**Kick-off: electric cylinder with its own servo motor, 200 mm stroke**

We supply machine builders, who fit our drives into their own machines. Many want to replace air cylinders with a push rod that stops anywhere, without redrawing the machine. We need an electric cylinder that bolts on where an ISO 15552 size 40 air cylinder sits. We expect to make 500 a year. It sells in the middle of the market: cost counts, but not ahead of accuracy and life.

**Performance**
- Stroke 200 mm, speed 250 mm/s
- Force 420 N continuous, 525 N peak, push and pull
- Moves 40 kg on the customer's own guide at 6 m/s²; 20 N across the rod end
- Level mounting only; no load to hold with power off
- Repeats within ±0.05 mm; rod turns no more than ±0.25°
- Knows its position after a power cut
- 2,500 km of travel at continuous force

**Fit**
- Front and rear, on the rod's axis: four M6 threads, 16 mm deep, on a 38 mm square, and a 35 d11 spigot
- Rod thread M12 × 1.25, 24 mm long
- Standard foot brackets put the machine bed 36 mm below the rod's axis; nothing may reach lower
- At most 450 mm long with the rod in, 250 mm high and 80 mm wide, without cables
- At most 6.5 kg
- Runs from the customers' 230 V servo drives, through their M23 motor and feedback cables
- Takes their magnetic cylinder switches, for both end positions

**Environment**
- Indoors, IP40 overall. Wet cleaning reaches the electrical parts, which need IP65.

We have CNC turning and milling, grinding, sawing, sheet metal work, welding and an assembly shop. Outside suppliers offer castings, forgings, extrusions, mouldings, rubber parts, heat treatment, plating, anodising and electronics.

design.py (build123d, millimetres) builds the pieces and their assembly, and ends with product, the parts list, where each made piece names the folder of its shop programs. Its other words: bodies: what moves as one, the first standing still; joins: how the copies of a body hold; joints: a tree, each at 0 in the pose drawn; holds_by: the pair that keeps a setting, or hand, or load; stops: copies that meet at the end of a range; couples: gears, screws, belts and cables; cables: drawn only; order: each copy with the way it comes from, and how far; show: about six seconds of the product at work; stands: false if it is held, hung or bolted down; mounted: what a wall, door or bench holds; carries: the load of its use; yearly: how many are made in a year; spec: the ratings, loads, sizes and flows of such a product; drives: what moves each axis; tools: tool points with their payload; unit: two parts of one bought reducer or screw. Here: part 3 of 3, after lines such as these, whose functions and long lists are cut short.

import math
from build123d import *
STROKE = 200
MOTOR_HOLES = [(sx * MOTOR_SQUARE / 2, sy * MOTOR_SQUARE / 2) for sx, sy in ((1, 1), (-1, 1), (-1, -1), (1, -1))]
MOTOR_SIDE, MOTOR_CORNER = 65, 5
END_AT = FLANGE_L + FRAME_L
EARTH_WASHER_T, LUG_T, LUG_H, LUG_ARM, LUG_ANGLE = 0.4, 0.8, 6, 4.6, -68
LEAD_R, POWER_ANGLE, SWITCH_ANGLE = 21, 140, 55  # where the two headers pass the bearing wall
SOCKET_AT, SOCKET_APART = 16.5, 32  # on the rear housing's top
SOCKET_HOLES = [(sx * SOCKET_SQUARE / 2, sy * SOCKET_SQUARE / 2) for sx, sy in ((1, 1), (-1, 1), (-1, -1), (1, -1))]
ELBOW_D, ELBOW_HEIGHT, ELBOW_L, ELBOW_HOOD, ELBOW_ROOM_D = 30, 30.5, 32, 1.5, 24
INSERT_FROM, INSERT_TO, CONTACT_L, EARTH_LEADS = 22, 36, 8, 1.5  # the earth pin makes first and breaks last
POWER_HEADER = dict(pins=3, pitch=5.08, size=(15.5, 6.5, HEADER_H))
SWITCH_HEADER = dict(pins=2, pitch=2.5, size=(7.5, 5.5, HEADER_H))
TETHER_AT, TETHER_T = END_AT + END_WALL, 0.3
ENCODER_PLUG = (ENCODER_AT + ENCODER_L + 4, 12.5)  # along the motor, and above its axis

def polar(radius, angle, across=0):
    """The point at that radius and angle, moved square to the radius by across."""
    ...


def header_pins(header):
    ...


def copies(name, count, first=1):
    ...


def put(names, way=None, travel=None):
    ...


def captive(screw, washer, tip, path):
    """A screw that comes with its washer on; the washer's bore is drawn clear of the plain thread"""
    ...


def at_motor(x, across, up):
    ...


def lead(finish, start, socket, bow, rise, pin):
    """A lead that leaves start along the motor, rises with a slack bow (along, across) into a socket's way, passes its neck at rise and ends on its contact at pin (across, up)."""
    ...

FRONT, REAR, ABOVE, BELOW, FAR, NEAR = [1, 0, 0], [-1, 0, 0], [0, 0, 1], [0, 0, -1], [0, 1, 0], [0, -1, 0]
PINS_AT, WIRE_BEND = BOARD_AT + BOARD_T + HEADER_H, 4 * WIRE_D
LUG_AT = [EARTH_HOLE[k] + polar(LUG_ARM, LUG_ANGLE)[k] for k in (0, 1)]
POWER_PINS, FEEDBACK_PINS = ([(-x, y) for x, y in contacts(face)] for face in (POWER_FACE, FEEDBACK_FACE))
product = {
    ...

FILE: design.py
    # Supply, all from the separate servo drive, which has the fuses and the current limit, and whose stop circuit brakes the motor and then takes its torque away:
    #   motor, 230 V three-phase, 0.9 A at rated force and 1.8 A peak: power insert, leads U, V, W of 0.5 mm2, phase plug, winding board, three coil groups, star point on the board;
    #   protective earth: leading pin of the power insert, whose spring bonds the shell, green and yellow lead, lug, serrated washer and screw of its own in the rear housing;
    #     on to the frame with its stator, and to the flange, through unpainted joint faces and four dry screws on serrated washers at each joint; 0.1 ohm at most at 10 A;
    #   encoder, 7 to 12 V 60 mA, with sine, cosine and serial pairs: feedback insert, eight-core sheathed lead, encoder plug;
    #   thermal switch, the drive's 24 V 10 mA input: feedback insert, two double-insulated leads, switch plug, winding board; 6 mm or more from all that is live, and tested at 4 kV.
    # The power insert's two brake pins stay free. The drive's travel limits stop the rod short of the bumpers, which it meets only when it homes, at 10 mm/s and 150 N.
    "cables": [
        *[lead(finish, at_motor(PINS_AT, *polar(LEAD_R, POWER_ANGLE, u)), 0, bow, rise, POWER_PINS[pin])
          for u, finish, bow, rise, pin in zip(header_pins(POWER_HEADER), ("blue plastic", "black plastic", "brown plastic"), ((5.5, 3.2), (6, 0), (5.5, -3.3)), ((1, 2), (4, -2.5), (1, -5)), (5, 2, 1))],
        lead("#9ab520 plastic", at_motor(TETHER_AT + EARTH_WASHER_T + LUG_H, *LUG_AT), 0, (1.5, -5.5), (-3, -1), POWER_PINS[0]),
        *[lead("white plastic", at_motor(PINS_AT, *polar(LEAD_R, SWITCH_ANGLE, u)), 1, (4, -4 - 0.8 * u), (-3, -3 - u), FEEDBACK_PINS[pin]) for u, pin in zip(header_pins(SWITCH_HEADER), (5, 6))],
        # Its eight cores fan out to their own contacts behind the insert
        {"d": 3, "finish": "grey plastic", "through": [
            ["frame", at_motor(ENCODER_PLUG[0], 6, ENCODER_PLUG[1]), FAR], ["frame", at_motor(ENCODER_PLUG[0] - 10, 17.5, ENCODER_PLUG[1] + 0.5), REAR],
            ["frame", at_motor(END_AT + SOCKET_AT - 0.5, 17.5, 24), ABOVE], ["feedback socket", at_motor(END_AT + SOCKET_AT - 0.5, 17, MOTOR_SIDE / 2 + ELBOW_HEIGHT - 12), ABOVE],
            ["feedback socket", at_motor(END_AT + SOCKET_AT - 13, SOCKET_APART / 2, MOTOR_SIDE / 2 + ELBOW_HEIGHT), REAR], ["feedback socket", at_motor(END_AT + SOCKET_AT - INSERT_FROM, SOCKET_APART / 2, MOTOR_SIDE / 2 + ELBOW_HEIGHT), REAR]]},
    ],
    # Screws and set screws are fitted with threadlocker, low strength to M4 and medium above; the earth screw and the eight on bonding washers go in dry.
    # The M6 take 10 N m, the motor screws 4 N m and the clamp screw 3 N m; the nut and the rod are seated in the carrier with 15 N m.
    # Lithium grease NLGI 2, fit for acetal and nitrile: 1 g in the ball nut and along the screw, and 1 g in the rod's bore, before the rod goes on; 2 g in the barrel's bore and guide grooves.
    # The shaft seal is packed with it between its lips, and the shaft goes in under a fitting sleeve that covers keyway and shoulder.
    "order": [
        put("Rear cap-1"),
        put(["Thrust bearing outer ring-1", "Thrust bearing inner ring-1"], REAR, 30),
        put(["Thrust bearing outer ring-2", "Thrust bearing inner ring-2"], REAR, 30),
        put("Bearing ring-1", REAR, 15),
        put("Bumper-1", FRONT, 30),
        {"group": "screw set", "steps": [
            put(["Ball screw-1", "Ball nut-1"]),
            put("Nut carrier-1", FRONT, 260),
            put("Magnet-1", NEAR, 10),
            put("Magnet-2", FAR, 10),
            put("Slide ring-1", REAR, 70),
            put("Slide ring-2", FRONT, 230),
            put("Guide key-1", ABOVE, 10),
            put("Guide key-2", BELOW, 10),
            put("Tip bush-1", FRONT, 20),
            put("Tip clip-1", NEAR, 12),
            put("Rod tube-1", FRONT, 230)]},
        put("@screw set", FRONT, 90),
        put("Locknut-1", REAR, 45),
        put("Barrel-1", FRONT, 290),
        put(copies("Cap screw", 4), REAR, 50),
        {"group": "front cap", "steps": [
            put("Front cap-1"),
            put("Rod bush-1", REAR, 50),
            put("Rod wiper-1", FRONT, 12),
            put("Breather-1", ABOVE, 10),
            put("Bumper-2", REAR, 30)]},
        put("@front cap", FRONT, 60),
        put(copies("Cap screw", 4, 5), FRONT, 50),
        put("Rod end-1", FRONT, 20),
        put("Jam nut-1", FRONT, 35),
        put("Belt housing-1", REAR, 55),
        put(copies("Housing screw", 4), REAR, 55),
        put(copies("Dowel", 2), REAR, 15),
        {"group": "motor", "steps": [
            put("Motor flange-1"),
            put("Shaft seal-1", FRONT, 25),
            put("Flange O-ring-1", FRONT, 12),
            {"group": "shaft", "steps": [
                put("Motor shaft-1"),
                put(["Front bearing outer ring-1", "Front bearing inner ring-1"], REAR, 50),
                put("Shaft circlip-1", REAR, 45)]},
            put("@shaft", FRONT, 55),
            put("Bore circlip-1", FRONT, 125),
            put("Rotor-1", FRONT, 110),
            put(["Rear bearing outer ring-1", "Rear bearing inner ring-1"], FRONT, 35),
            {"group": "stator", "steps": [
                put("Motor frame-1"),
                put(["Stator-1", "Stator winding-1"], FRONT, 105),
                put("Board carrier-1", FRONT, 45),
                {"group": "board", "steps": [
                    put("Winding board-1"),
                    put("Thermal switch-1", REAR, 10),
                    put(["Phase header-1", "Switch header-1"], FRONT, 10)]},
                put("@board", FRONT, 40)]},
            put("@stator", FRONT, 130),
            *[step for k in range(1, 5) for step in captive(f"Flange screw-{k}", f"Bonding washer-{k}", FRONT, path=[[-25, 0, 0]])],
            {"group": "rear housing", "steps": [
                put("Rear housing-1"),
                put(copies("Way liner", 2), ABOVE, 15),
                put("Wave spring-1", REAR, 15),
                put("Housing O-ring-1", REAR, 18)]},
            put("@rear housing", FRONT, 35),
            *[step for k in range(1, 5) for step in captive(f"Rear housing screw-{k}", f"Bonding washer-{k + 4}", REAR, path=[[50, 0, 0]])],
            put(copies("Socket O-ring", 2), ABOVE, 10),
            # Each socket comes as a finished harness, and its plugs and lug drop through the way into the empty encoder room.
            *[{"group": f"socket {k}", "steps": [put([f"Socket {part}-{k}" for part in ("base", "elbow", "sleeve")]), put(insert, REAR, 30)]} for k, insert in ((1, "Power insert-1"), (2, "Feedback insert-1"))],
            *[put(f"@socket {k}", ABOVE, 50) for k in (1, 2)],
            *[{"put": [f"Socket screw-{k + 1}"], "path": [[0, 0, 9], [math.copysign(45, x), 0, 0]]} for k, (x, _) in enumerate(2 * SOCKET_HOLES)],
            put("Earth washer-1", FRONT, 35),
            put("Earth lug-1", FRONT, 35),
            put("Earth screw-1", FRONT, 40),
            put(["Phase plug-1", "Switch plug-1"], FRONT, 45),
            put(["Encoder-1", "Encoder hub-1"], FRONT, 40),
            put("Encoder screw-1", FRONT, 40),
            put(copies("Tether screw", 2), FRONT, 45),
            put("Encoder plug-1", FAR, 10),
            {"group": "lid", "steps": [put("Motor lid-1"), put("Lid O-ring-1", REAR, 8)]},
            put("@lid", FRONT, 15),
            put(copies("Lid screw", 4), FRONT, 30),
            put("Motor key-1", FAR, 10),
            put("Motor pulley-1", REAR, 30),
            put("Motor pulley set screw-1", FAR, 12),
            put("Motor pulley set screw-2", BELOW, 12)]},
        put("@motor", FRONT, 40),
        # These take an angled key; they stay snug until the belt is on and a spring balance draws the motor up to 50 N a strand, at which the belt rings at 185 Hz.
        *[step for k, (y, _) in enumerate(MOTOR_HOLES, 1) for step in captive(f"Motor screw-{k}", f"Motor washer-{k}", REAR, path=[[22, 0, 0], [0, math.copysign(20, y), 0]])],
        put("Belt-1", REAR, 30),
        put("Screw key-1", FAR, 8),
        put("Screw pulley-1", REAR, 32),
        put("Clamp screw-1", ABOVE, 22),
        put("Belt cover-1", REAR, 20),
        put(copies("Cover screw", 6), REAR, 40),
    ],
    "show": [
        {"move": {"stroke": STROKE}, "seconds": 1.6},
        {"move": {"stroke": 120}, "seconds": 0.9},
        {"move": {"stroke": 170}, "seconds": 0.7},
        {"move": {"stroke": 40}, "seconds": 1.2},
        {"move": {"stroke": 90}, "seconds": 0.7},
        {"move": {"stroke": 0}, "seconds": 0.9},
    ],
    "stands": False,
    "mounted": copies("Cap screw", 4, 5),
    "carries": [{"on": ["Rod end-1"], "newtons": 525, "way": REAR}],
    "spec": {
        "grams": 5500,
        "volts": 230, "watts": 280, "ip": 40,
        "mates": [["Rod end-1", "M12x1.25"], ["Belt cover-1", "holes 38"], ["Front cap-1", "holes 38"]],
        "loads": [{"on": "Rod end-1", "newtons": 525, "way": REAR}, {"on": "Rod end-1", "newtons": 20, "way": BELOW}],
    },
}
